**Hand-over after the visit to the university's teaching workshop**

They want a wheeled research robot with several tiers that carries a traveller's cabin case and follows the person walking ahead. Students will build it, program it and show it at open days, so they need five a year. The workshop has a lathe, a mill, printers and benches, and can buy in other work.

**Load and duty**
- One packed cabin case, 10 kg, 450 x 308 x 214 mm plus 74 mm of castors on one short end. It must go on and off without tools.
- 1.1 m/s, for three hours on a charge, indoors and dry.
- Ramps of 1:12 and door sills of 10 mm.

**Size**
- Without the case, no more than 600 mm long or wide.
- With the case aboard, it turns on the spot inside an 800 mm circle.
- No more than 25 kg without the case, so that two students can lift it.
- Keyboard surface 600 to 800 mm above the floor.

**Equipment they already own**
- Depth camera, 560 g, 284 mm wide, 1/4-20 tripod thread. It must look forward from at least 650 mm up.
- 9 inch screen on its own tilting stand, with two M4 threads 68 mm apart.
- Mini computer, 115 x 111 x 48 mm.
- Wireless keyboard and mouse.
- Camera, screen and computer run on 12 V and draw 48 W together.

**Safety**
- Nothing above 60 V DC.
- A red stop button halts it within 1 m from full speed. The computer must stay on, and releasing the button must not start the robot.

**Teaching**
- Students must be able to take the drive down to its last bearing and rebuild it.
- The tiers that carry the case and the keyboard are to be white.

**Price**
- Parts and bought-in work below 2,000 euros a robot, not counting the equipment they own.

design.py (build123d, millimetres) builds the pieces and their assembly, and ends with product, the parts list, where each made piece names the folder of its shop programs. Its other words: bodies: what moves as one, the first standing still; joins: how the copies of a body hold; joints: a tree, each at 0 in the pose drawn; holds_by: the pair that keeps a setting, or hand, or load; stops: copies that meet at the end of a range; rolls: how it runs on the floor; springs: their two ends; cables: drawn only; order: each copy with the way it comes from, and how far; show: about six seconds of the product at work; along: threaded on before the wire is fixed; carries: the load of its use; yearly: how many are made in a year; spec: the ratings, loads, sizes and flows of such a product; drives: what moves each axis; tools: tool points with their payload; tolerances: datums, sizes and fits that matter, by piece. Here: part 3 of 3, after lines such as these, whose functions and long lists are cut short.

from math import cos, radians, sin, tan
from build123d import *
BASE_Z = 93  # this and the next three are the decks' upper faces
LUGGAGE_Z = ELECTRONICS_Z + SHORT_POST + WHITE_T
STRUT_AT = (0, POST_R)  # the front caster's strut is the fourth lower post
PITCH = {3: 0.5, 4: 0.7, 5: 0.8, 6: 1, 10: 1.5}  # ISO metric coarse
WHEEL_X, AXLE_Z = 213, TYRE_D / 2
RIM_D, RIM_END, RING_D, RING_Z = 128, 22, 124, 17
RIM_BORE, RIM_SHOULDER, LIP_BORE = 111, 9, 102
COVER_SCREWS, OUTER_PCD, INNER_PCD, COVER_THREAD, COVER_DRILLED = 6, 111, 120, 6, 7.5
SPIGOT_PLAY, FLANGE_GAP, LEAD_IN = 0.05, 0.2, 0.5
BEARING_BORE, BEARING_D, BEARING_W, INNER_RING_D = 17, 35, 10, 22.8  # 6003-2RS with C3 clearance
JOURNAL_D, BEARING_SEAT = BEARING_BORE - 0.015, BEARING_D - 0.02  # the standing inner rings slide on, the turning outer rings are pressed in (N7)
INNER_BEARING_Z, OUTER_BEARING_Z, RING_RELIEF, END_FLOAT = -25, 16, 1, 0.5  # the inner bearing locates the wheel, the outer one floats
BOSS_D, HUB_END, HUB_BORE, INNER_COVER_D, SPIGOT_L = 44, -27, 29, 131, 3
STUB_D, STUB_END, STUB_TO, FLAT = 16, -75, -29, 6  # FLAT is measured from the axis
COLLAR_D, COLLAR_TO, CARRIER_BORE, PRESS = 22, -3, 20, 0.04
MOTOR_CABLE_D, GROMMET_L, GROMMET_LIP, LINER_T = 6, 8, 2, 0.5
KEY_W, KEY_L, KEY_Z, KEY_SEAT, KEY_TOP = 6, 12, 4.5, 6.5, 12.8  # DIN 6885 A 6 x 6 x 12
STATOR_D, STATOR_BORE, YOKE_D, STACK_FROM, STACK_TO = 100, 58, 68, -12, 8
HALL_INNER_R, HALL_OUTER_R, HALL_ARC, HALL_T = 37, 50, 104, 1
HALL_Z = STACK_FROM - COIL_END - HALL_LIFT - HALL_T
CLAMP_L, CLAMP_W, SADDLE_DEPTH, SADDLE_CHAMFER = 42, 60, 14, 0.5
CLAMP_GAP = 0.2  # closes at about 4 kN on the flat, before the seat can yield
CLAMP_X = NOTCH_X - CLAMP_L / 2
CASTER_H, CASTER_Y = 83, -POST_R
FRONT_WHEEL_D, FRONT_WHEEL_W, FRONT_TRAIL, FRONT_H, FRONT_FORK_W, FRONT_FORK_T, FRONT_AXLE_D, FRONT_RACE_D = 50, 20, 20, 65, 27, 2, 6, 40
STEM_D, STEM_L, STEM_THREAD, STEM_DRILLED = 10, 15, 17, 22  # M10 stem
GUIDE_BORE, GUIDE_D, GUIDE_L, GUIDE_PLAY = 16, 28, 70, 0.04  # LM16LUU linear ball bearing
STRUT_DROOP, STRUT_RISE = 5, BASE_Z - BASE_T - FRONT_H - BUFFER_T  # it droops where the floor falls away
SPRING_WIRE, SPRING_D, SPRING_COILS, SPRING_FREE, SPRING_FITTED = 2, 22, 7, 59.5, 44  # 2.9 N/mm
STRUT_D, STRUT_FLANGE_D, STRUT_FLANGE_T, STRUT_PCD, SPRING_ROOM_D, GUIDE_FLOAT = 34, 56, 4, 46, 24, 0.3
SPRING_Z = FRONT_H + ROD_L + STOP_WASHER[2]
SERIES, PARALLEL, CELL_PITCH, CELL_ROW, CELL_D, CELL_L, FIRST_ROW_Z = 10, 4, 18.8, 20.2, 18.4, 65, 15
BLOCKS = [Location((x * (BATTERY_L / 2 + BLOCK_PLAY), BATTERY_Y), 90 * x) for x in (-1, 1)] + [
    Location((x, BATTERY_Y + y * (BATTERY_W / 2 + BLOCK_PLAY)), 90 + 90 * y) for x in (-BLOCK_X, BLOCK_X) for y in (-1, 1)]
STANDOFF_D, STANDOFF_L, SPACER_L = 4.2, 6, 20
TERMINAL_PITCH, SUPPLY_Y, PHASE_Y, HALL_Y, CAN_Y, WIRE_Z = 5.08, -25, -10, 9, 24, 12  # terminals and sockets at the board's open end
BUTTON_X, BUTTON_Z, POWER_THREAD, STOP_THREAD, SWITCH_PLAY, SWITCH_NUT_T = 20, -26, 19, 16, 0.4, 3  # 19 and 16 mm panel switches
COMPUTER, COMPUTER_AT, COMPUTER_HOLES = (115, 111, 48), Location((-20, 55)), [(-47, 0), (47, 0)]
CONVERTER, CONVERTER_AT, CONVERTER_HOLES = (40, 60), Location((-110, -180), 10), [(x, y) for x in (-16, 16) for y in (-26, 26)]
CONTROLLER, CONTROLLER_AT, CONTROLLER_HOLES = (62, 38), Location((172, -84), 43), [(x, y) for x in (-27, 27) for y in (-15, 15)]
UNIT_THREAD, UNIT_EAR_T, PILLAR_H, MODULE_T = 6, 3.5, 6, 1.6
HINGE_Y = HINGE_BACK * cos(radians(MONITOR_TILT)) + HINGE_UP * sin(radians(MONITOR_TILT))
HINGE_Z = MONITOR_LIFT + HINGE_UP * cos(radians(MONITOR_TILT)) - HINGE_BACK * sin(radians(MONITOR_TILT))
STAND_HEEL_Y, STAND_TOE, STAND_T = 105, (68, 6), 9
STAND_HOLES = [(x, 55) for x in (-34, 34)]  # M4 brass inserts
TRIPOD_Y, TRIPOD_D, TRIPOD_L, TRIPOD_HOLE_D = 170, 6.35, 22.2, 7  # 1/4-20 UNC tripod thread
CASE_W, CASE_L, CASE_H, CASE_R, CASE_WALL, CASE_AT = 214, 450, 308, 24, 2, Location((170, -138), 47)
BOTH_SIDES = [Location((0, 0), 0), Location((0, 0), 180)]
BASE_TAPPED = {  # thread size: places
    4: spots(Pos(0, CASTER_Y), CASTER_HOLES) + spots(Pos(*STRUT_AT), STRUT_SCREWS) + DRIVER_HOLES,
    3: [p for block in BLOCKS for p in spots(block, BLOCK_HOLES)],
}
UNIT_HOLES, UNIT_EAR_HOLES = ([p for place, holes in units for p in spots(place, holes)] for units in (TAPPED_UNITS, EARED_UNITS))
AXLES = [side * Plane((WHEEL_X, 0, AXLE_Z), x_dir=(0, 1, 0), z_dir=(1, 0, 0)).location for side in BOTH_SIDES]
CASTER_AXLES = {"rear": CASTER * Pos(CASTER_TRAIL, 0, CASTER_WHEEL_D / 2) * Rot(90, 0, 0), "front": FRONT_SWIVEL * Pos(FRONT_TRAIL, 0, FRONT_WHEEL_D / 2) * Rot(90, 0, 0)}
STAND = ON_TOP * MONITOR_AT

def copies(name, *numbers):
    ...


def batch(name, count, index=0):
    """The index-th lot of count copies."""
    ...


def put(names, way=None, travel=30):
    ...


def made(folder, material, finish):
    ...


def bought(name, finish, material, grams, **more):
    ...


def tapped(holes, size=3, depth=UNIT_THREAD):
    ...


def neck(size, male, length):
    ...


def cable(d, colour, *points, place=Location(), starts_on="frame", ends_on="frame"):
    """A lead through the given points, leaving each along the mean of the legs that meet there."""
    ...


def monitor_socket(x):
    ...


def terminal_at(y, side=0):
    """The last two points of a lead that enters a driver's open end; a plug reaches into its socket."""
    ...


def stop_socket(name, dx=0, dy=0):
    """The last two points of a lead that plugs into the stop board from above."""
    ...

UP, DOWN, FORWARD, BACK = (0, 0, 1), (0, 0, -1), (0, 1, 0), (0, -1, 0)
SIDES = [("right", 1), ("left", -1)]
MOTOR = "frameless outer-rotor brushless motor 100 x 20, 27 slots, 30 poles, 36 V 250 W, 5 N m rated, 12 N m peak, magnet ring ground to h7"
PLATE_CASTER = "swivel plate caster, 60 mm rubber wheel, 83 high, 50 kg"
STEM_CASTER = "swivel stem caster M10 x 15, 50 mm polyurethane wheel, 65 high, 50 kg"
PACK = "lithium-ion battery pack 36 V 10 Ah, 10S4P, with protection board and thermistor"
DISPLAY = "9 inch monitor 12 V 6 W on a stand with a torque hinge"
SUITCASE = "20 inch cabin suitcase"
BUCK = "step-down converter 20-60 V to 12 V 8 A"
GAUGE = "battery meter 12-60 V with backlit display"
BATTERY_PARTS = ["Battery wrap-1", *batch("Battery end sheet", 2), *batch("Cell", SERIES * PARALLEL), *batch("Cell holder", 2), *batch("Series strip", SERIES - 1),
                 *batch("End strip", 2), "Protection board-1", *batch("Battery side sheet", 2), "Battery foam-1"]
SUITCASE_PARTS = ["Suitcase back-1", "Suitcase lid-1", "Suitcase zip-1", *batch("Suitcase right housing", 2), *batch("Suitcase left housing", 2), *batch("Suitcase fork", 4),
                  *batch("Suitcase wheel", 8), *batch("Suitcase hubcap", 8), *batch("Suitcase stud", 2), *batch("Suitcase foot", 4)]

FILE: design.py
def wheel_steps(k):
    name, sign = SIDES[k]
    n, outward, inward = k + 1, (sign, 0, 0), (-sign, 0, 0)
    bearing = [[f"Bearing inner ring-{i}", f"Bearing outer ring-{i}"] for i in (2 * k + 1, 2 * k + 2)]
    return [
        # each bearing is pressed into its cover by its outer ring, and later slides on to the axle
        {"group": f"{name} inner cover", "steps": [put([f"Inner cover-{n}"]), put(bearing[0], outward, 15)]},
        {"group": f"{name} outer cover", "steps": [put([f"Outer cover-{n}"]), put(bearing[1], inward, 15)]},
        {"group": f"{name} rotor", "steps": [
            put([f"Rim-{n}"]), put([f"Motor rotor-{n}"], inward, 40), put([f"Tyre-{n}"], outward, 50), put([f"@{name} outer cover"], outward, 20),
            put(batch("Cover screw with thread lock", COVER_SCREWS, 2 * k), outward, 12)]},
        {"group": f"{name} wheel", "steps": [
            put([f"Axle-{n}"]), put([f"Key-{n}", f"Lead grommet-{n}"], UP, 10), put([f"Stator carrier-{n}"], outward, 45), put([f"Carrier circlip-{n}"], outward, 20),
            put([f"Motor stator-{n}", f"Motor winding-{n}"], outward, 45), put([f"Hall board insulator-{n}"], inward, 20), put([f"Hall sensor board-{n}"], inward, 20),
            # the rotor rides on the guide bar by its bearing before the magnets reach the stator, and the bar's nut holds it back against their pull
            put([f"@{name} rotor"], outward, 55),
            put([f"@{name} inner cover"], inward, 65), put(batch("Cover screw with thread lock", COVER_SCREWS, 2 * k + 1), inward, 12), put([f"Circlip-{n}"], inward, 55),
            put([f"Axle saddle-{n}"], inward, 45), put([f"Axle grommet-{n}"], inward, 12)]},
        put([f"Axle seat-{n}"], DOWN, 10), put([f"@{name} wheel"], DOWN, 90), put(batch("Clamp bolt with thread lock", 4, k), UP)]


def driver_steps(k):
    name, sign = SIDES[k]
    n, front = k + 1, (0, sign, 0)
    return [
        {"group": f"{name} driver", "steps": [
            put([f"Driver channel-{n}"]), put(batch("Standoff", 4, k), (0, -sign, 0), 10), put([f"Thermal pad-{n}"], front), put([f"Driver board-{n}"], front),
            put(batch("Hex spacer", 4, k), front), put([f"Driver cover-{n}"], front), put(batch("Lid screw with nylon patch", 4, k), front, 10)]},
        put([f"@{name} driver"], UP, 140), put(batch("Driver screw with thread lock", 2, k), UP, 10)]


def over_the_cup(angle, *ends):
    """A lead's way from the axle, clear of the turning bearing boss, to the given radii and heights; it is laced to the stator there."""
    return [(r * sin(radians(angle)), r * cos(radians(angle)), z) for r, z in ((21.5, -10), (25, -13.8), (28.5, -16), *ends)]


def motor_cables(k):
    """The jacketed cable in the hollow axle, with its three phase leads and its Hall lead at each end."""
    side, breakout = BOTH_SIDES[k], (150, 2, 133)
    leads = [cable(MOTOR_CABLE_D, "black", (190, 0, 77), (140, 0, 77), (132, 0, 77), (110, 3, 71), (98, 18, 59), (108, 33, 63), (118, 34, 91), (130, 28, 119), breakout, place=side)]
    for x, colour in ((-1, "yellow"), (0, "green"), (1, "blue")):
        leads.append(cable(1.8, colour, breakout, (153, -14, 145 - 4 * x), (149, -27, 152 - 5 * x), *terminal_at(PHASE_Y + x * TERMINAL_PITCH), place=side))
        leads.append(cable(1.8, colour, (1.9 * x, -1, -23), (1.9 * x, 0.5, -14), (1.9 * x, 7, -8), (2 * x, 14, -7.5), *over_the_cup(20 * x, (34.5, -15.5)), place=AXLES[k]))
    leads.append(cable(1.8, "grey", breakout, (155, -12, 134), (151, -26, 133), *terminal_at(HALL_Y), place=side))
    leads.append(cable(1.6, "grey", (0, 1.5, -23), (0, 1.5, -15), (0, 5, -10.8), (0.5, 14, -10.2), *over_the_cup(4, (34, -17.2)), (0, HALL_INNER_R, HALL_Z + HALL_T + 0.6), place=AXLES[k]))
    return leads


product = {
    "name": "Four-deck luggage-carrying research mobile robot",
    "yearly": 5,  # a university workshop builds a few such prototypes a year
    "pieces": {
        "Base deck": made("base_deck", "aluminium 6061-T6", "aluminium"),
        "Electronics deck": made("electronics_deck", "aluminium 6061-T6", "aluminium"),
        "Luggage deck": made("luggage_deck", "aluminium 5052-H32", "white paint"),
        "Top deck": made("top_deck", "aluminium 5052-H32", "white paint"),
        "Long post": made("long_post", "stainless steel 303", "stainless steel"),
        "Short post": made("short_post", "stainless steel 303", "stainless steel"),
        "Post sleeve": made("post_sleeve", "stainless steel 303", "stainless steel"),
        "Axle seat": made("axle_seat", "aluminium 6061-T6", "aluminium"),
        "Axle saddle": made("axle_saddle", "aluminium 6061-T6", "aluminium"),
        "Caster spacer": made("caster_spacer", "aluminium 6061-T6", "aluminium"),
        "Strut tube": made("strut_tube", "aluminium 6061-T6", "aluminium"),
        "Strut rod": made("strut_rod", "hardened shaft steel", "steel"),
        "Strut spring": made("strut_spring", "spring steel", "steel"),
        "Axle": made("axle", "steel C45", "blackened steel"),
        "Stator carrier": made("stator_carrier", "aluminium 6061-T6", "aluminium"),
        "Rim": made("rim", "aluminium 6061-T6", "aluminium"),
        "Outer cover": made("outer_cover", "aluminium 6061-T6", "#202024 anodised"),
        "Inner cover": made("inner_cover", "aluminium 6061-T6", "#202024 anodised"),
        "Hall sensor board": made("hall_sensor_board", "FR4", "green plastic"),
        "Hall board insulator": made("hall_board_insulator", "PA12", "white plastic"),
        "Stop board": made("stop_board", "FR4", "black plastic"),
        "Driver board": made("driver_board", "FR4", "green plastic"),
        "Driver channel": made("driver_channel", "aluminium 5052-H32", "#202024 anodised"),
        "Driver cover": made("driver_cover", "aluminium 5052-H32", "#202024 anodised"),
        "Battery block": made("battery_block", "PETG", "#e4e0c4 plastic"),
        "Switch panel": made("switch_panel", "PETG", "white plastic"),
        "Camera cradle": made("camera_cradle", "PETG", "black plastic"),

        "Post screw with nylon patch": {"bought": "ISO4762 M6x16", "finish": "zinc steel"},
        "Lane screw with nylon patch": {"bought": "ISO10642 M6x16", "finish": "zinc steel"},
        "Rod screw with thread lock": {"bought": "ISO7380 M6x12", "finish": "zinc steel"},
        "Strut screw with thread lock": {"bought": "ISO7380 M4x8", "finish": "zinc steel"},
        "Post foot screw with thread lock": {"bought": "ISO7380 M6x16", "finish": "zinc steel"},
        "Sleeve screw with nylon patch": {"bought": "ISO4762 M6x80", "finish": "blackened steel"},
        "Post stud with thread lock": {"bought": "ISO4026 M6x25", "finish": "zinc steel"},
        "Clamp bolt with thread lock": {"bought": "ISO4762 M6x25", "finish": "zinc steel"},
        "Caster screw with thread lock": {"bought": "ISO4762 M4x16", "finish": "zinc steel"},
        "Driver screw with thread lock": {"bought": "ISO7380 M4x8", "finish": "zinc steel"},
        "Stand screw with nylon patch": {"bought": "ISO7380 M4x12", "finish": "zinc steel"},
        "Cover screw with thread lock": {"bought": "ISO10642 M3x8", "finish": "zinc steel"},
        "Block screw with nylon patch": {"bought": "ISO7380 M3x8", "finish": "zinc steel"},
        "Panel screw with nylon patch": {"bought": "ISO7380 M3x8", "finish": "zinc steel"},
        "Unit screw with nylon patch": {"bought": "ISO7380 M3x8", "finish": "zinc steel"},
        "Lid screw with nylon patch": {"bought": "ISO7380 M3x6", "finish": "zinc steel"},
        "Washer": {"bought": "ISO7089 M6", "finish": "zinc steel"},
        "Small washer": {"bought": "ISO7089 M4", "finish": "zinc steel"},
        "Ear screw": {"bought": "ISO7380 M3x12", "finish": "zinc steel"},
        "Ear nut": {"bought": "ISO10511 M3", "finish": "zinc steel"},
        "Standoff": {"bought": "STANDOFF M3x6"},
        "Long standoff": {"bought": "STANDOFF M3x8"},
        "Insert": {"bought": "INSERT M3x6"},
        "Bearing inner ring": {"bought": "BEARING 6003"},
        "Bearing outer ring": {"bought": "BEARING 6003"},
        "Tripod screw": bought("button head screw 1/4-20 UNC x 7/8", "zinc steel", "steel", 5, threads=[{"male": True, "d": TRIPOD_D, "pitch": 1.27, "from": [0, 0, 0], "to": [0, 0, -TRIPOD_L]}]),
        "Hex spacer": bought("male-female hexagon spacer M3 x 20", "brass", "brass", 3.3, threads=[
            {"male": True, "d": 3, "pitch": 0.5, "from": [0, 0, 0], "to": [0, 0, -UNIT_THREAD]},
            {"male": False, "d": 3, "pitch": 0.5, "from": [0, 0, SPACER_L], "to": [0, 0, SPACER_L - UNIT_THREAD - 1]}]),
        "Key": bought("parallel key DIN 6885 A 6 x 6 x 12", "steel", "steel", 3),
        "Circlip": bought("circlip DIN 471 17 x 1", "blackened steel", "spring steel", 0.8, flexible=True),
        "Carrier circlip": bought("circlip DIN 471 20 x 1.2", "blackened steel", "spring steel", 1.3, flexible=True),
        "Cable bush": bought("snap bushing for a 22 mm hole in 4 mm sheet", "black plastic", "PA6", 1),
        "Short cable bush": bought("snap bushing for a 22 mm hole in 3 mm sheet", "black plastic", "PA6", 1),
        "Axle grommet": bought("cable grommet for an 8 mm bore and a 6 mm cable", "black rubber", "rubber", 0.4),
        "Lead grommet": bought("silicone sleeve 8 x 0.5, cut to 8 mm", "white rubber", "silicone", 0.1),
        "Thermal pad": bought("self-adhesive acrylic-rubber thermal gap pad 60 x 24 x 4.5, 3 W/mK", "grey rubber", "rubber", 15),

        "Motor stator": bought(MOTOR, "dark grey steel", "electrical steel", 430),
        "Motor winding": bought(MOTOR, "copper", "copper", 260),
        "Motor rotor": bought(MOTOR, "nickel", "steel", 275),
        "Tyre": bought("solid tyre 6 inch, 154 x 45", "black rubber", "rubber", 290),
        "Caster plate": bought(PLATE_CASTER, "blackened steel", "steel", 110),
        "Caster fork": bought(PLATE_CASTER, "blackened steel", "steel", 100),
        "Caster axle": bought(PLATE_CASTER, "zinc steel", "steel", 25),
        "Caster wheel": bought(PLATE_CASTER, "black rubber", "PA6", 80),
        "Front caster stem with thread lock": bought(STEM_CASTER, "zinc steel", "steel", 55, threads=[
            {"male": True, "d": STEM_D, "pitch": PITCH[STEM_D], "from": [0, 0, FRONT_H], "to": [0, 0, FRONT_H + STEM_L]}]),
        "Front caster fork": bought(STEM_CASTER, "zinc steel", "steel", 60),
        "Front caster axle": bought(STEM_CASTER, "zinc steel", "steel", 13),
        "Front caster wheel": bought(STEM_CASTER, "black rubber", "PA6", 42),
        "Linear bearing": bought("linear ball bearing LM16LUU, 16 x 28 x 70", "steel", "steel", 145),
        "Stop washer": bought("large washer ISO 7094 M6, 6.6 x 22 x 2", "zinc steel", "steel", 5.5),
        "Strut buffer": bought("rubber buffer ring 30 x 5 for a 16 mm rod", "black rubber", "rubber", 3),

        "Battery wrap": bought(PACK, "#1470d8 plastic", "PVC", 70),
        "Battery end sheet": bought(PACK, "#b89a28 plastic", "FR4", 16),
        "Battery side sheet": bought(PACK, "#48785c plastic", "card", 25),
        "Battery foam": bought(PACK, "black foam", "foam", 8),
        "Cell": bought(PACK, "#a878c8 plastic", "steel", 46),
        "Cell holder": bought(PACK, "black plastic", "ABS", 45),
        "Series strip": bought(PACK, "nickel", "nickel", 3),
        "End strip": bought(PACK, "nickel", "nickel", 1),
        "Protection board": bought(PACK, "green plastic", "FR4", 85),
        "Battery meter": bought(GAUGE, "#12333a plastic", "ABS", 18),
        "Meter display": bought(GAUGE, "#8ff8ff plastic", "glass", 2),
        "Meter tape": bought("double-sided foam mounting tape, 3 mm", "white foam", "foam", 1),
        "Battery plug": bought("XT60 plug and socket, 60 A", "#e8961e plastic", "PA6", 7),
        "Charge socket": bought("shrouded two-pole charge socket, keyed, 60 V 15 A", "#c8202c plastic", "PA6", 4),
        "Meter plug": bought("JST RCY plug and socket, 3 A", "#c8202c plastic", "PA6", 1),
        "Fuse tape": bought("double-sided foam mounting tape, 3 mm", "white foam", "foam", 0.5),
        "Pack fuse holder": bought("in-line fuse holder with 30 A 58 V mini blade fuse", "black plastic", "PA6", 8),
        "Charge fuse holder": bought("in-line fuse holder with 5 A 58 V mini blade fuse", "black plastic", "PA6", 8),
        "Power button": bought("latching push button switch 19 mm with blue ring light, 48 V 5 A", "#58b8f0 plastic", "stainless steel", 22, threads=neck(POWER_THREAD, True, 20)),
        "Power button nut": bought("switch nut M19 x 1", "nickel", "brass", 3, threads=neck(POWER_THREAD, False, SWITCH_NUT_T)),
        "Stop button": bought("emergency stop button 16 mm, latching, normally closed, 48 V 3 A", "#b4143c plastic", "PC", 20, threads=neck(STOP_THREAD, True, 20)),
        "Stop button nut": bought("switch nut M16 x 1", "nickel", "brass", 2.5, threads=neck(STOP_THREAD, False, SWITCH_NUT_T)),
        "Computer": bought("mini computer 12 V 30 W with fan", "black plastic", "ABS", 600, threads=tapped(COMPUTER_HOLES, depth=UNIT_THREAD + 1)),
        "Converter": bought(BUCK, "#202024 anodised", "aluminium", 85, threads=tapped(CONVERTER_HOLES)),
        "Converter terminal": bought(BUCK, "#2878dc plastic", "PA6", 3),
        "Logic converter": bought("potted step-down converter 20-60 V to 5 V 3 A", "black plastic", "ABS", 45),
        "Controller": bought("STM32 microcontroller module 5 V with USB and CAN", "#243c8c plastic", "FR4", 25, threads=tapped(CONTROLLER_HOLES)),
        "Contactor": bought("DC contactor 48 V 40 A, 36 V coil with suppression diode", "black plastic", "PBT", 70),
        "Fuse holder": bought("fuse holder with 25 A 58 V blade fuse", "#c8202c plastic", "PA6", 15),
        "Logic fuse holder": bought("fuse holder with 5 A 58 V blade fuse", "#c8202c plastic", "PA6", 15),
        "Bus block": bought("two-pole distribution terminal block 60 A", "black plastic", "PA6", 55),
        "Hand screw": bought("knurled thumb screw M6 x 16", "zinc steel", "steel", 29, threads=neck(6, True, 16)),

        "USB hub": bought("four-port USB hub 5 V with switches", "black plastic", "ABS", 70),
        "Radio dongle": bought("USB receiver for keyboard and mouse", "#58c8e0 plastic", "ABS", 2),
        "Keyboard": bought("wireless keyboard", "#78848a plastic", "ABS", 420),
        "Mouse": bought("wireless mouse", "#6c7c8c plastic", "ABS", 80),

        "Video adapter": bought("HDMI to VGA adapter", "white plastic", "ABS", 30),
        "Monitor": bought(DISPLAY, "#3c4448 plastic", "ABS", 380),
        "Monitor screen": bought(DISPLAY, "#dde8ec plastic", "glass", 90),
        "Monitor stand": bought(DISPLAY, "black plastic", "ABS", 130, threads=tapped(STAND_HOLES, 4, STAND_T - 1)),
        "Depth camera": bought("structured-light depth camera 12 V 12 W, USB", "black plastic", "ABS", 560,
                               threads=[{"male": False, "d": TRIPOD_D, "pitch": 1.27, "from": [0, TRIPOD_Y, 0], "to": [0, TRIPOD_Y, 9]}]),

        "Phone": bought("mobile phone", "#34343c plastic", "glass", 180, prop=True),
        "Suitcase back": bought(SUITCASE, "#3c6cac plastic", "PC", 1150, prop=True),
        "Suitcase lid": bought(SUITCASE, "#3c6cac plastic", "PC", 800, prop=True),
        "Suitcase zip": bought(SUITCASE, "black plastic", "PA6", 150, prop=True),
        "Suitcase right housing": bought(SUITCASE, "black plastic", "PP", 50, prop=True),
        "Suitcase left housing": bought(SUITCASE, "black plastic", "PP", 50, prop=True),
        "Suitcase fork": bought(SUITCASE, "black plastic", "PP", 30, prop=True),
        "Suitcase wheel": bought(SUITCASE, "#606668 plastic", "PP", 28, prop=True),
        "Suitcase hubcap": bought(SUITCASE, "#e8ecf0 plastic", "ABS", 3, prop=True),
        "Suitcase stud": bought(SUITCASE, "black plastic", "PP", 1, prop=True),
        "Suitcase foot": bought(SUITCASE, "black plastic", "PP", 2, prop=True),
    },
    "bodies": {
        "frame": ["Base deck-1"],
        **{f"{name} wheel": [*[f"{piece}-{k + 1}" for piece in ("Rim", "Motor rotor", "Tyre", "Outer cover", "Inner cover")],
                             *batch("Bearing outer ring", 2, k), *batch("Cover screw with thread lock", 2 * COVER_SCREWS, k)] for k, (name, _) in enumerate(SIDES)},
        "rear fork": ["Caster fork-1", "Caster axle-1"],
        "rear caster wheel": ["Caster wheel-1"],
        "strut": ["Strut rod-1", "Stop washer-1", "Rod screw with thread lock-1", "Strut buffer-1", "Front caster stem with thread lock-1"],
        "front fork": ["Front caster fork-1", "Front caster axle-1"],
        "front caster wheel": ["Front caster wheel-1"],
        "monitor": ["Monitor-1", "Monitor screen-1"],
    },
    "joins": [
        *[[f"{a}-{n}", f"{b}-{n}", how] for n in (1, 2) for a, b, how in (
            ("Stator carrier", "Axle", "press"), ("Motor stator", "Stator carrier", "press"),
            ("Hall board insulator", "Motor winding", "glue"), ("Hall sensor board", "Hall board insulator", "glue"),
            ("Motor rotor", "Rim", "glue"), ("Tyre", "Rim", "press"), ("Circlip", "Axle", "snap"), ("Carrier circlip", "Axle", "snap"),
            ("Axle grommet", "Axle", "press"), ("Lead grommet", "Axle", "press"),
            ("Thermal pad", "Driver channel", "glue"))],
        *[[f"Bearing outer ring-{2 * n - i}", f"{cover}-{n}", "press"] for n in (1, 2) for i, cover in enumerate(("Outer cover", "Inner cover"))],
        *[[f"Series strip-{k + 1}", cell, "weld"] for k in range(SERIES - 1) for cell in batch("Cell", PARALLEL, k) + batch("Cell", PARALLEL, k + 1)],
        *[[f"End strip-{n}", cell, "weld"] for n, k in ((1, 0), (2, SERIES - 1)) for cell in batch("Cell", PARALLEL, k)],
        *[[holder, "Cell-1", "press"] for holder in batch("Cell holder", 2)], ["Protection board-1", "Cell holder-1", "glue"], ["Battery foam-1", "Protection board-1", "glue"],
        *[[f"Battery side sheet-{n}", f"Series strip-{3 - n}", "glue"] for n in (1, 2)], *[[sheet, "Battery wrap-1", "glue"] for sheet in batch("Battery end sheet", 2)],
        *[[standoff, f"Driver channel-{k + 1}", "press"] for k in (0, 1) for standoff in batch("Standoff", 4, k)],
        *[[standoff, "Electronics deck-1", "press"] for standoff in batch("Long standoff", 4)],
        ["Strut buffer-1", "Strut rod-1", "press"],
        ["Fuse tape-1", "Battery end sheet-1", "glue"], ["Pack fuse holder-1", "Fuse tape-1", "glue"], ["Charge fuse holder-1", "Fuse tape-1", "glue"],
        *[[insert, "Switch panel-1", "press"] for insert in batch("Insert", 2)],  # melted in with a hot tip
        *[[bush, "Base deck-1", "snap"] for bush in batch("Cable bush", 2)],
        *[[bush, "Electronics deck-1", "snap"] for bush in batch("Short cable bush", 3)],
        ["Meter tape-1", "Base deck-1", "glue"], ["Battery meter-1", "Meter tape-1", "glue"], ["Meter display-1", "Battery meter-1", "glue"],
        ["Radio dongle-1", "USB hub-1", "press"],  # held by its socket's springs

        *[[name, "Base deck-1", "rests"] for name in ("Battery wrap-1", "Charge socket-1", "Meter plug-1")],
        ["Battery plug-1", "Electronics deck-1", "rests"],
        *[[name, "Luggage deck-1", "rests"] for name in ("USB hub-1", "Phone-1", *batch("Suitcase foot", 4))],
        *[[name, "Top deck-1", "rests"] for name in ("Keyboard-1", "Mouse-1", "Video adapter-1")],
    ],
    "joints": [
        *[{"name": f"{name} wheel", "type": "hinge", "on": "frame", "moves": f"{name} wheel", "at": [sign * WHEEL_X, 0, AXLE_Z], "axis": [-1, 0, 0]} for name, sign in SIDES],
        {"name": "front suspension", "type": "slide", "on": "frame", "moves": "strut", "at": [*STRUT_AT, BASE_Z + GUIDE_L / 2], "axis": list(UP), "range": [-STRUT_DROOP, STRUT_RISE]},
        {"name": "rear swivel", "type": "hinge", "on": "frame", "moves": "rear fork", "at": [0, CASTER_Y, CASTER_H - 12], "axis": list(UP)},
        {"name": "front swivel", "type": "hinge", "on": "strut", "moves": "front fork", "at": [*STRUT_AT, FRONT_H - 8], "axis": list(UP)},
        *[{"name": f"{end} caster wheel", "type": "hinge", "on": f"{end} fork", "moves": f"{end} caster wheel", "at": list(place.position), "axis": list(Plane(place).z_dir)}
          for end, place in CASTER_AXLES.items()],
        {"name": "monitor tilt", "type": "hinge", "on": "frame", "moves": "monitor", "at": list((STAND * Pos(0, HINGE_Y, HINGE_Z)).position), "axis": list(Plane(STAND).x_dir),
         "range": [-10, 15], "holds_by": ["Monitor stand-1", "Monitor-1"]},
    ],
    "stops": [{"joint": "front suspension", "at": -STRUT_DROOP, "between": ["Stop washer-1", "Linear bearing-1"]},
              {"joint": "front suspension", "at": STRUT_RISE, "between": ["Strut buffer-1", "Base deck-1"]}],
    "springs": [{"copy": "Strut spring-1", "from": ["strut", [*STRUT_AT, SPRING_Z]], "to": ["frame", [*STRUT_AT, SPRING_Z + SPRING_FITTED]]}],
    "drives": [{"joint": f"{name} wheel", "by": [f"Motor stator-{n}", f"Motor rotor-{n}"], "rated": 5, "peak": 12, "speed": 840} for n, (name, _) in enumerate(SIDES, 1)],
    "tools": [{"on": "Luggage deck-1", "at": [0, 0, LUGGAGE_Z], "payload_kg": 10}],
    "carries": [{"on": ["Luggage deck-1"], "newtons": 100}],
    "rolls": {"along": list(FORWARD), "wheels": [["right wheel", "Tyre-1"], ["left wheel", "Tyre-2"], ["front caster wheel", "Front caster wheel-1"]]},
    # Rails
    #   36 V, 30 A: pack, 30 A fuse on the pack's end, XT60 plug, bus block. The charge socket hangs on the pack's protection board, behind a 5 A fuse.
    #   36 V drives, 2 x 10 A: bus block, 25 A fuse, contactor, both drivers (2.5 mm2), each with a 15 A fuse on its board.
    #   36 V switched, 2 A: bus block, 5 A fuse, power button, both converters, the meter, and through both stop buttons in series the stop board.
    #   12 V, 5 A: converter to computer, monitor and camera. 5 V, 1 A: logic converter to controller; the hub is fed by USB.
    # Each motor has its own driver (16 A peak, driving or braking; it trips at 20 A or 46 V): three phase leads to its terminal, and five Hall wires to its socket,
    # all through the hollow axle. The controller commands both drivers over CAN, and is a USB device of the computer, as the hub and the camera are.
    # Stop: either stop button, the power button, a blown fuse or a flat pack drops the stop board's relays. That opens the contactor and, as a second channel, each driver's gate supply.
    # Brakes: break contacts on each driver then load its motor with 3 x 2.2 ohms, which stops 33 kg from 1.1 m/s in 0.7 m without tipping it. A second later they short
    # the phases, and it creeps 0.04 m/s at most on 1:12; it is parked on the level.
    # Start: releasing the button starts nothing. On the operator's key the controller sees that the drivers' supply has fallen (no welded contactor), sets the latch,
    # lets the drivers charge through 47 ohms (0.9 A), and closes the contactor.
    "cables": [
        *motor_cables(0), *motor_cables(1),
        # pack to fuse, plug and bus block
        cable(3.5, "red", (-96, -133, 138), (-103, -133, 143), (-105, -133, 155)),
        cable(3.5, "red", (-105, -133, 185), (-108, -132, 194), (-118, -124, 199), (-134, -100, 201), (-139, -69, 215), (-139, -68, 233), (-137, -82, 255), (-130, -112, 251),
              (-118, -130, 237), (-101, -129, 234)),
        cable(3.5, "black", (-96, -124, 195), (-110, -121, 196), (-128, -97, 199), (-133, -70, 215), (-133, -69, 233), (-131, -81, 251), (-125, -106, 247), (-116, -123, 236), (-102, -123, 234)),
        cable(3.5, "red", (-78, -121, 234), (-62, -118, 239), (-55, -110, 254), (-57, -99, 259), (-59, -94, 247)),
        cable(3.5, "black", (-80, -115, 234), (-68, -111, 240), (-64, -104, 255), (-63, -90, 262), (-59, -82, 247)),
        # drive fuse, contactor and drivers
        cable(3.5, "red", (-27, -94, 247), (-24, -101, 259), (-15, -118, 251), (-3, -134, 243), (16, -150, 253), (32, -155, 257), (41, -152, 246)),
        cable(3.5, "red", (51, -144, 246), (58, -140, 259), (88, -142, 263), (136, -153, 259), (177, -165, 249), (197, -194, 243), (190, -229, 239), (162, -237, 243),
              (132, -224, 255), (111, -189, 268), (102, -150, 279), (94, -127, 278), (90, -120, 265)),
        cable(3.5, "red", (104, -108, 265), (108, -100, 279), (125, -55, 275), (144, 8, 261), (147, 30, 241), (148, 30, 223), (154, 16, 196), (156, -12, 179), (151, -28, 171),
              *terminal_at(SUPPLY_Y - TERMINAL_PITCH / 2)),
        cable(3.5, "black", (-11, -82, 247), (0, -76, 263), (70, -40, 272), (132, 16, 264), (150, 35, 243), (153, 34, 223), (159, 18, 191), (160, -12, 174), (153, -29, 166),
              *terminal_at(SUPPLY_Y + TERMINAL_PITCH / 2)),
        cable(3.5, "red", (104, -108, 265), (99, -102, 280), (55, -78, 280), (-40, -60, 273), (-116, -58, 261), (-131, -61, 243), (-133, -60, 223), (-146, -38, 196), (-156, 10, 179), (-151, 28, 171),
              *terminal_at(SUPPLY_Y - TERMINAL_PITCH / 2, 1)),
        cable(3.5, "black", (-43, -82, 247), (-52, -74, 261), (-118, -54, 267), (-137, -60, 247), (-139, -61, 223), (-152, -38, 191), (-160, 10, 174), (-153, 29, 166),
              *terminal_at(SUPPLY_Y + TERMINAL_PITCH / 2, 1)),
        # logic fuse, power button with its lamp, and the loop through both stop buttons to the stop board
        # each button's upper lugs are its contact; a link takes the switched plus to the power button's lamp on its lower lugs, and on to the stop loop
        cable(3.5, "red", (-43, -94, 247), (-48, -98, 262), (-90, -100, 284), (-160, -82, 278), (-183, -71, 262), (-186, -68, 246)),
        cable(2, "red", (-190, -56, 246), (-187, -53, 260), (-160, -42, 270), (-60, -34, 266), (4, -54, 255), (15, -63, 237), (15, -67, 221), (10, -90, 214), (-8, -160, 214),
              (-16, -188, 206), (-17, -204, 204)),
        cable(2, "black", (-17, -204, 198), (-14, -190, 200), (-4, -160, 210), (17, -92, 210), (21, -66, 220), (21, -62, 238), (12, -66, 254), (-6, -78, 257), (-11, -82, 247)),
        cable(2, "red", (-23, -204, 204), (-26, -196, 207), (-31, -187, 208), (-34, -182, 201), (-31, -187, 194), (-26, -196, 195), (-23, -204, 198)),
        cable(2, "red", (-23, -204, 198), (-21, -190, 197), (0, -180, 197), (15, -190, 202), (17, -204, 204)),
        cable(2, "red", (23, -204, 204), (24, -188, 206), (26, -160, 214), (26, -90, 214), (24, -69, 221), (25, -66, 239), (32, -54, 256), (38, -42, 275), (66, -24, 303),
              (157, 41, 300), (168, 51, 323), (186, 46, 400), (207, 42, 520), (218, 41, 625), (219, 42, 652)),
        cable(2, "red", (225, 42, 652), (225, 41, 625), (213, 41, 520), (192, 45, 400), (173, 51, 323), (163, 39, 300), (72, -30, 301), (53, -37, 284), *stop_socket("loop", dy=1.2)),
        cable(2, "black", (-27, -82, 247), (-18, -80, 259), (25, -66, 263), (46, -44, 262), *stop_socket("loop", dy=-1.2)),
        # from the stop board to the contactor's coil, and the precharge lead to its outlet
        cable(1.6, "red", (80, -108, 265), (78, -102, 274), (76, -80, 270), (77, -64, 262), *stop_socket("contactor", -2.5)),
        cable(1.6, "black", (94, -96, 265), (92, -91, 273), (84, -76, 269), (81, -64, 262), *stop_socket("contactor")),
        cable(1.6, "red", (104, -108, 265), (104, -101, 274), (94, -78, 271), (85, -64, 262), *stop_socket("contactor", 2.5)),
        # converters
        cable(2, "red", (-23, -204, 204), (-24, -188, 206), (-16, -160, 217), (14, -90, 218), (20, -71, 223), (18, -66, 241), (0, -80, 269), (-70, -125, 265), (-104, -149, 259), (-109, -154, 248)),
        cable(2, "black", (-59, -82, 247), (-68, -88, 265), (-100, -128, 267), (-116, -150, 260), (-119, -156, 248)),
        cable(2, "red", (-109, -154, 248), (-104, -142, 263), (-96, -60, 275), (-92, 100, 263), (-40, 150, 243), (47, 155, 241)),
        cable(2, "black", (-119, -156, 248), (-116, -143, 265), (-102, -60, 278), (-98, 102, 265), (-42, 158, 243), (47, 165, 241)),
        cable(2.5, "red", (93, 165, 241), (112, 158, 245), (126, 100, 268), (140, -40, 277), (162, -87, 273), (200, -90, 261), (226, -96, 248), (222, -111, 238), (202, -113, 236), (185, -98, 239)),
        cable(2.5, "black", (93, 155, 241), (107, 149, 245), (120, 98, 265), (134, -40, 273), (150, -108, 271), (166, -129, 261), (184, -131, 248), (188, -116, 242), (178, -104, 239)),
        cable(2.5, "red", (-101, -208, 243), (-103, -222, 242), (-100, -238, 237), (-86, -243, 235), (-73, -228, 234), (-78, -188, 236), (-92, -146, 243), (-100, -110, 255), (-95, -30, 251), (-80, -12, 245), (-62, 0, 243)),
        cable(2.5, "black", (-111, -210, 243), (-114, -226, 251), (-130, -226, 273), (-140, -195, 271), (-125, -150, 273), (-108, -100, 263), (-92, -36, 255), (-72, -14, 247), (-54, 0, 243)),
        # seven cores from the controller to the stop board, and from there CAN and the brake release to each driver
        cable(4, "grey", (158, -68, 245), (154, -62, 257), (143, -50, 265), (130, -39, 264), *stop_socket("controller")),
        cable(3, "grey", *stop_socket("right")[::-1], (115, -8, 263), (138, 8, 258), (152, 20, 247), (153, 26, 229), (150, 24, 198), (157, 14, 153), (159, -14, 125), (151, -29, 118), *terminal_at(CAN_Y)),
        cable(3, "grey", *stop_socket("left")[::-1], (62, -15, 263), (20, -24, 253), (-60, -44, 243), (-122, -52, 253), (-135, -58, 241), (-136, -58, 223), (-148, -34, 183), (-159, 14, 128),
              (-151, 29, 118), *terminal_at(CAN_Y, 1)),
        # meter, and the charge socket with its fuse
        cable(1.6, "red", (75, -198, 109), (88, -190, 99), (108, -178, 95), (128, -156, 95), (134, -128, 96)),
        cable(1.6, "black", (75, -202, 103), (92, -205, 96), (122, -204, 95), (138, -182, 95), (126, -150, 100), (130, -128, 96)),
        cable(1.6, "red", (130, -104, 96), (136, -86, 95), (168, -64, 95), (161, -34, 95), (156, -6, 98), (148, 12, 120), (143, 22, 180), (145, 25, 226),
              (140, 34, 256), (104, 100, 276), (44, 130, 258), (34, 148, 246), (47, 155, 241)),
        cable(1.6, "black", (126, -104, 96), (130, -88, 97), (150, -52, 96), (157, -32, 97), (152, -6, 100), (144, 12, 122), (141, 30, 182), (144, 34, 226),
              (138, 42, 254), (102, 104, 272), (38, 132, 262), (28, 158, 250), (47, 165, 241)),
        cable(2.5, "red", (-129, -125, 97), (-116, -122, 103), (-108, -118, 130), (-105, -117, 155)),
        cable(2.5, "red", (-105, -117, 185), (-103, -117, 190), (-96, -117, 192)),
        cable(2.5, "black", (-128, -131, 97), (-116, -129, 103), (-108, -126, 120), (-96, -125, 126)),
        # USB and video from the computer
        cable(3.5, "black", (35, 25, 246), (70, 22, 243), (130, 2, 236), (185, -18, 234), (214, -22, 234), (218, -46, 236), (192, -65, 240)),
        cable(3.5, "black", (35, 85, 246), (54, 82, 252), (61, 56, 270), (62, -12, 278), (82, -80, 294), (108, -150, 298), (140, -222, 305), (136, -236, 320), (118, -230, 331), (92, -219, 331), (60, -217, 335)),
        cable(3.5, "black", (35, 65, 246), (90, 72, 243), (150, 112, 249), (172, 151, 248), (192, 158, 239), (192, 130, 235), (172, 95, 239), (168, 64, 278), (170, 60, 323), (181, 70, 418), (187, 70, 500),
              (188, 70, 565), (206, 70, 623), (184, 62, 661), (172, 59, 685), (156, 56, 703), (120, 62, 697), (80, 96, 696), (40, 135, 705), (20, 153, 704)),
        cable(3.5, "black", (35, 45, 246), (90, 46, 247), (148, 52, 265), (163, 55, 293), (164, 56, 323), (177, 73, 413), (183, 75, 500), (184, 76, 565), (176, 70, 643), (166, 54, 685), (154, 42, 701),
              (120, 16, 692), (60, -20, 692), (9, -21, 695)),
        cable(3.5, "black", (-53, -15, 695), (-80, -14, 700), (-100, 18, 707), (-88, 62, 722), (-70, 66, 744), monitor_socket(-55), ends_on="monitor"),
        # 12 V up to the monitor, and from its plug a two-core lead to the camera
        cable(2.5, "red", (-101, -208, 243), (-99, -220, 251), (-88, -205, 273), (-20, -60, 291), (100, 20, 291), (162, 56, 301), (172, 63, 325), (204, 70, 392), (211, 70, 445), (190, 72, 505),
              (181, 70, 593), (169, 64, 673), (166, 64, 690), (150, 66, 701), (97, 70, 709), (56, 82, 738), monitor_socket(62), ends_on="monitor"),
        cable(2.5, "black", (-111, -210, 243), (-108, -222, 254), (-94, -205, 277), (-24, -56, 295), (98, 24, 295), (158, 58, 303), (164, 63, 325), (175, 76, 413), (184, 82, 505),
              (184, 81, 593), (164, 63, 673), (162, 62, 690), (148, 70, 698), (95, 76, 706), (50, 84, 735), monitor_socket(56), ends_on="monitor"),
        cable(3.5, "black", monitor_socket(59), (52, 88, 744), (40, 115, 721), (14, 140, 707), (8, 153, 704), starts_on="monitor"),
    ],
    "order": [
        put(["Base deck-1"]), put(batch("Long post", 3), UP), put(batch("Post foot screw with thread lock", 3), DOWN, 20), put(batch("Cable bush", 2), UP, 10),
        *wheel_steps(0), *wheel_steps(1),
        put(["Caster spacer-1"], DOWN, 10), put([f"Caster {part}-1" for part in ("plate", "fork", "axle", "wheel")], DOWN),
        *[{"put": copies(name, *numbers), "path": [[0, 0, -17], [0, 60 * way, 0]]} for name in ("Small washer", "Caster screw with thread lock") for way, numbers in ((-1, (1, 3)), (1, (2, 4)))],
        {"group": "plunger", "steps": [put(["Strut rod-1"]), put(["Stop washer-1"], UP, 10), put(["Rod screw with thread lock-1"], UP, 15), put(["Linear bearing-1"], DOWN, 100)]},
        put(["@plunger"], UP, 40), put(["Strut spring-1"], UP, 10), put(["Strut tube-1"], UP, 130), put(batch("Strut screw with thread lock", 4), UP, 10),
        put(["Strut buffer-1"], DOWN, 10), put(["Front caster stem with thread lock-1", *[f"Front caster {part}-1" for part in ("fork", "axle", "wheel")]], DOWN, 20),
        put(batch("Battery block", len(BLOCKS)), UP), put(batch("Block screw with nylon patch", len(BASE_TAPPED[3])), UP, 10),
        *driver_steps(0), *driver_steps(1),
        put(BATTERY_PARTS, UP, 140), put(["Meter tape-1"], UP), put(["Battery meter-1", "Meter display-1"], UP), put(["Charge socket-1", "Meter plug-1"], UP),
        put(["Fuse tape-1"], (-1, 0, 0), 10), put(["Pack fuse holder-1", "Charge fuse holder-1"], (-1, 0, 0), 10),
        {"group": "panel", "steps": [put(["Switch panel-1"]), put(batch("Insert", 2), UP, 10), put(["Power button-1", "Stop button-1"], BACK, 40),
                                     put(["Power button nut-1", "Stop button nut-1"], FORWARD, 40)]},
        {"group": "electronics", "steps": [
            put(["Electronics deck-1"]), put(batch("Long standoff", 4), DOWN, 10), put(["Stop board-1"], UP), put(batch("Lid screw with nylon patch", 4, 2), UP, 10),
            put(batch("Short post", 4), UP), put(batch("Post screw with nylon patch", 4), DOWN, 20), put(batch("Short cable bush", 3), UP, 10),
            put(["Computer-1", "Logic converter-1", "Controller-1", "Contactor-1", "Fuse holder-1", "Logic fuse holder-1", "Bus block-1"], UP),
            put(["Converter-1", *batch("Converter terminal", 2)], UP),
            put(batch("Unit screw with nylon patch", len(UNIT_HOLES)), DOWN, 10),
            put(batch("Ear screw", len(UNIT_EAR_HOLES)), DOWN, 15), put(batch("Ear nut", len(UNIT_EAR_HOLES)), UP, 10), put(["@panel"], DOWN), put(batch("Panel screw with nylon patch", 2), UP, 10)]},
        put(["@electronics"], UP, 60), put(batch("Post screw with nylon patch", 4, 1), UP, 20), put(["Battery plug-1"], UP),
        {"group": "luggage bay", "steps": [
            put(["Luggage deck-1"]), put([*batch("Short post", 4, 1), "Short post-10"], UP), put(["Washer-8"], DOWN, 10), put(["Post screw with nylon patch-15"], DOWN, 20), put(batch("Post sleeve", 4), DOWN), put(batch("Sleeve screw with nylon patch", 4), DOWN, 85),
            put(batch("Post stud with thread lock", 4), UP, 15), put(copies("Long post", *range(4, 8)), UP, 15),
            put(batch("Post stud with thread lock", 4, 1), UP, 15), put(copies("Long post", *range(8, 12)), UP, 15)]},
        put(["@luggage bay"], UP, 80), put(batch("Washer", 2), UP, 10), put([*copies("Post screw with nylon patch", 9, 10), *batch("Lane screw with nylon patch", 2)], UP, 20),
        put(["Top deck-1"], UP), put(copies("Washer", *range(3, 7)), UP, 10), put(copies("Post screw with nylon patch", *range(11, 15)), UP, 20),
        put(["Stop button-2"], UP, 40), put(["Stop button nut-2"], DOWN, 40),
        put(["Camera cradle-1"], UP), put(["Depth camera-1"], UP, 60), put(["Washer-7"], DOWN, 10), put(["Tripod screw-1"], DOWN, 25),
        put(["Monitor stand-1", "Monitor-1", "Monitor screen-1"], UP, 60), put(copies("Small washer", 5, 6), DOWN, 10), put(batch("Stand screw with nylon patch", 2), DOWN, 15),
        put(["Video adapter-1"], BACK, 60), put(["Keyboard-1", "Mouse-1"], UP), put(["USB hub-1", "Phone-1"], UP), put(["Radio dongle-1"], UP, 15),
        put(SUITCASE_PARTS, tuple(-Plane(CASE_AT).y_dir), 520),
        put(["Short post-9"], tuple(-Plane(CASE_AT).y_dir), 100), put(["Hand screw-1"], DOWN, 20),
    ],
    "show": [
        {"move": {"monitor tilt": 15}, "seconds": 0.8},
        {"move": {"rear swivel": -90, "roll": 80, "rear caster wheel": 150}, "seconds": 0.8},
        {"move": {"roll": 1100, "rear caster wheel": 2100}, "seconds": 2.2},
        {"move": {"rear swivel": 90, "front swivel": 180, "roll": 1000, "rear caster wheel": 2290}, "seconds": 0.8},
        {"move": {"roll": 0, "rear caster wheel": 4200, "monitor tilt": 0}, "seconds": 2},
    ],
    # the registers leave the magnets 0.2 off the stator's axis at worst, in an air gap of 0.5
    "tolerances": {
        "Axle": {"general": "ISO 2768-mK", "features": [
            *[{"at": [JOURNAL_D / 2, 0, z + BEARING_W / 2], "size": "js6", "ra": 0.4} for z in (INNER_BEARING_Z, OUTER_BEARING_Z)],
            {"at": [(CARRIER_BORE + PRESS) / 2, 0, KEY_Z], "size": "js5"}, {"at": [0, -(STUB_D - SPIGOT_PLAY) / 2, CLAMP_X - WHEEL_X], "size": "js7"},
            {"at": [0, FLAT, CLAMP_X - WHEEL_X], "place": 0.03}]},
        "Stator carrier": {"general": "ISO 2768-mK", "features": [
            {"at": [-CARRIER_BORE / 2, 0, KEY_Z], "size": "H6"}, {"at": [(STATOR_BORE + PRESS) / 2, 0, STACK_FROM + 4], "size": "js7", "position": 0.03}]},
        "Axle saddle": {"general": "ISO 2768-mK", "features": [{"at": [0, 0, -STUB_D / 2], "size": "H7"}, {"at": [0, CLAMP_W / 4, FLAT - CLAMP_GAP], "place": 0.03}]},
        "Rim": {"general": "ISO 2768-mK", "features": [
            {"at": [RIM_BORE / 2, 0, 0], "size": "H7"}, {"at": [LIP_BORE / 2, 0, OUTER_BEARING_Z], "size": "H7", "position": 0.03}]},
        **{cover: {"general": "ISO 2768-mK", "features": [
            {"at": [(register - SPIGOT_PLAY) / 2, 0, spigot_z], "size": "js7"}, {"at": [BEARING_SEAT / 2, 0, z + BEARING_W / 2], "size": "JS7", "position": 0.03, "ra": 0.8}]}
           for cover, z, register, spigot_z in (("Inner cover", INNER_BEARING_Z, RIM_BORE, SPIGOT_L / 2 - RIM_END), ("Outer cover", OUTER_BEARING_Z, LIP_BORE, OUTER_BEARING_Z + SPIGOT_L / 2))},
        "Strut tube": {"general": "ISO 2768-mK", "features": [{"at": [GUIDE_D / 2, 0, GUIDE_L / 2], "size": "H7"}, {"at": [GUIDE_D / 2 - 1, 0, GUIDE_L + GUIDE_FLOAT], "place": 0.1}]},
    },
    "spec": {"grams": 22000, "volts": 36, "watts": 110, "run_hours": 3},
}
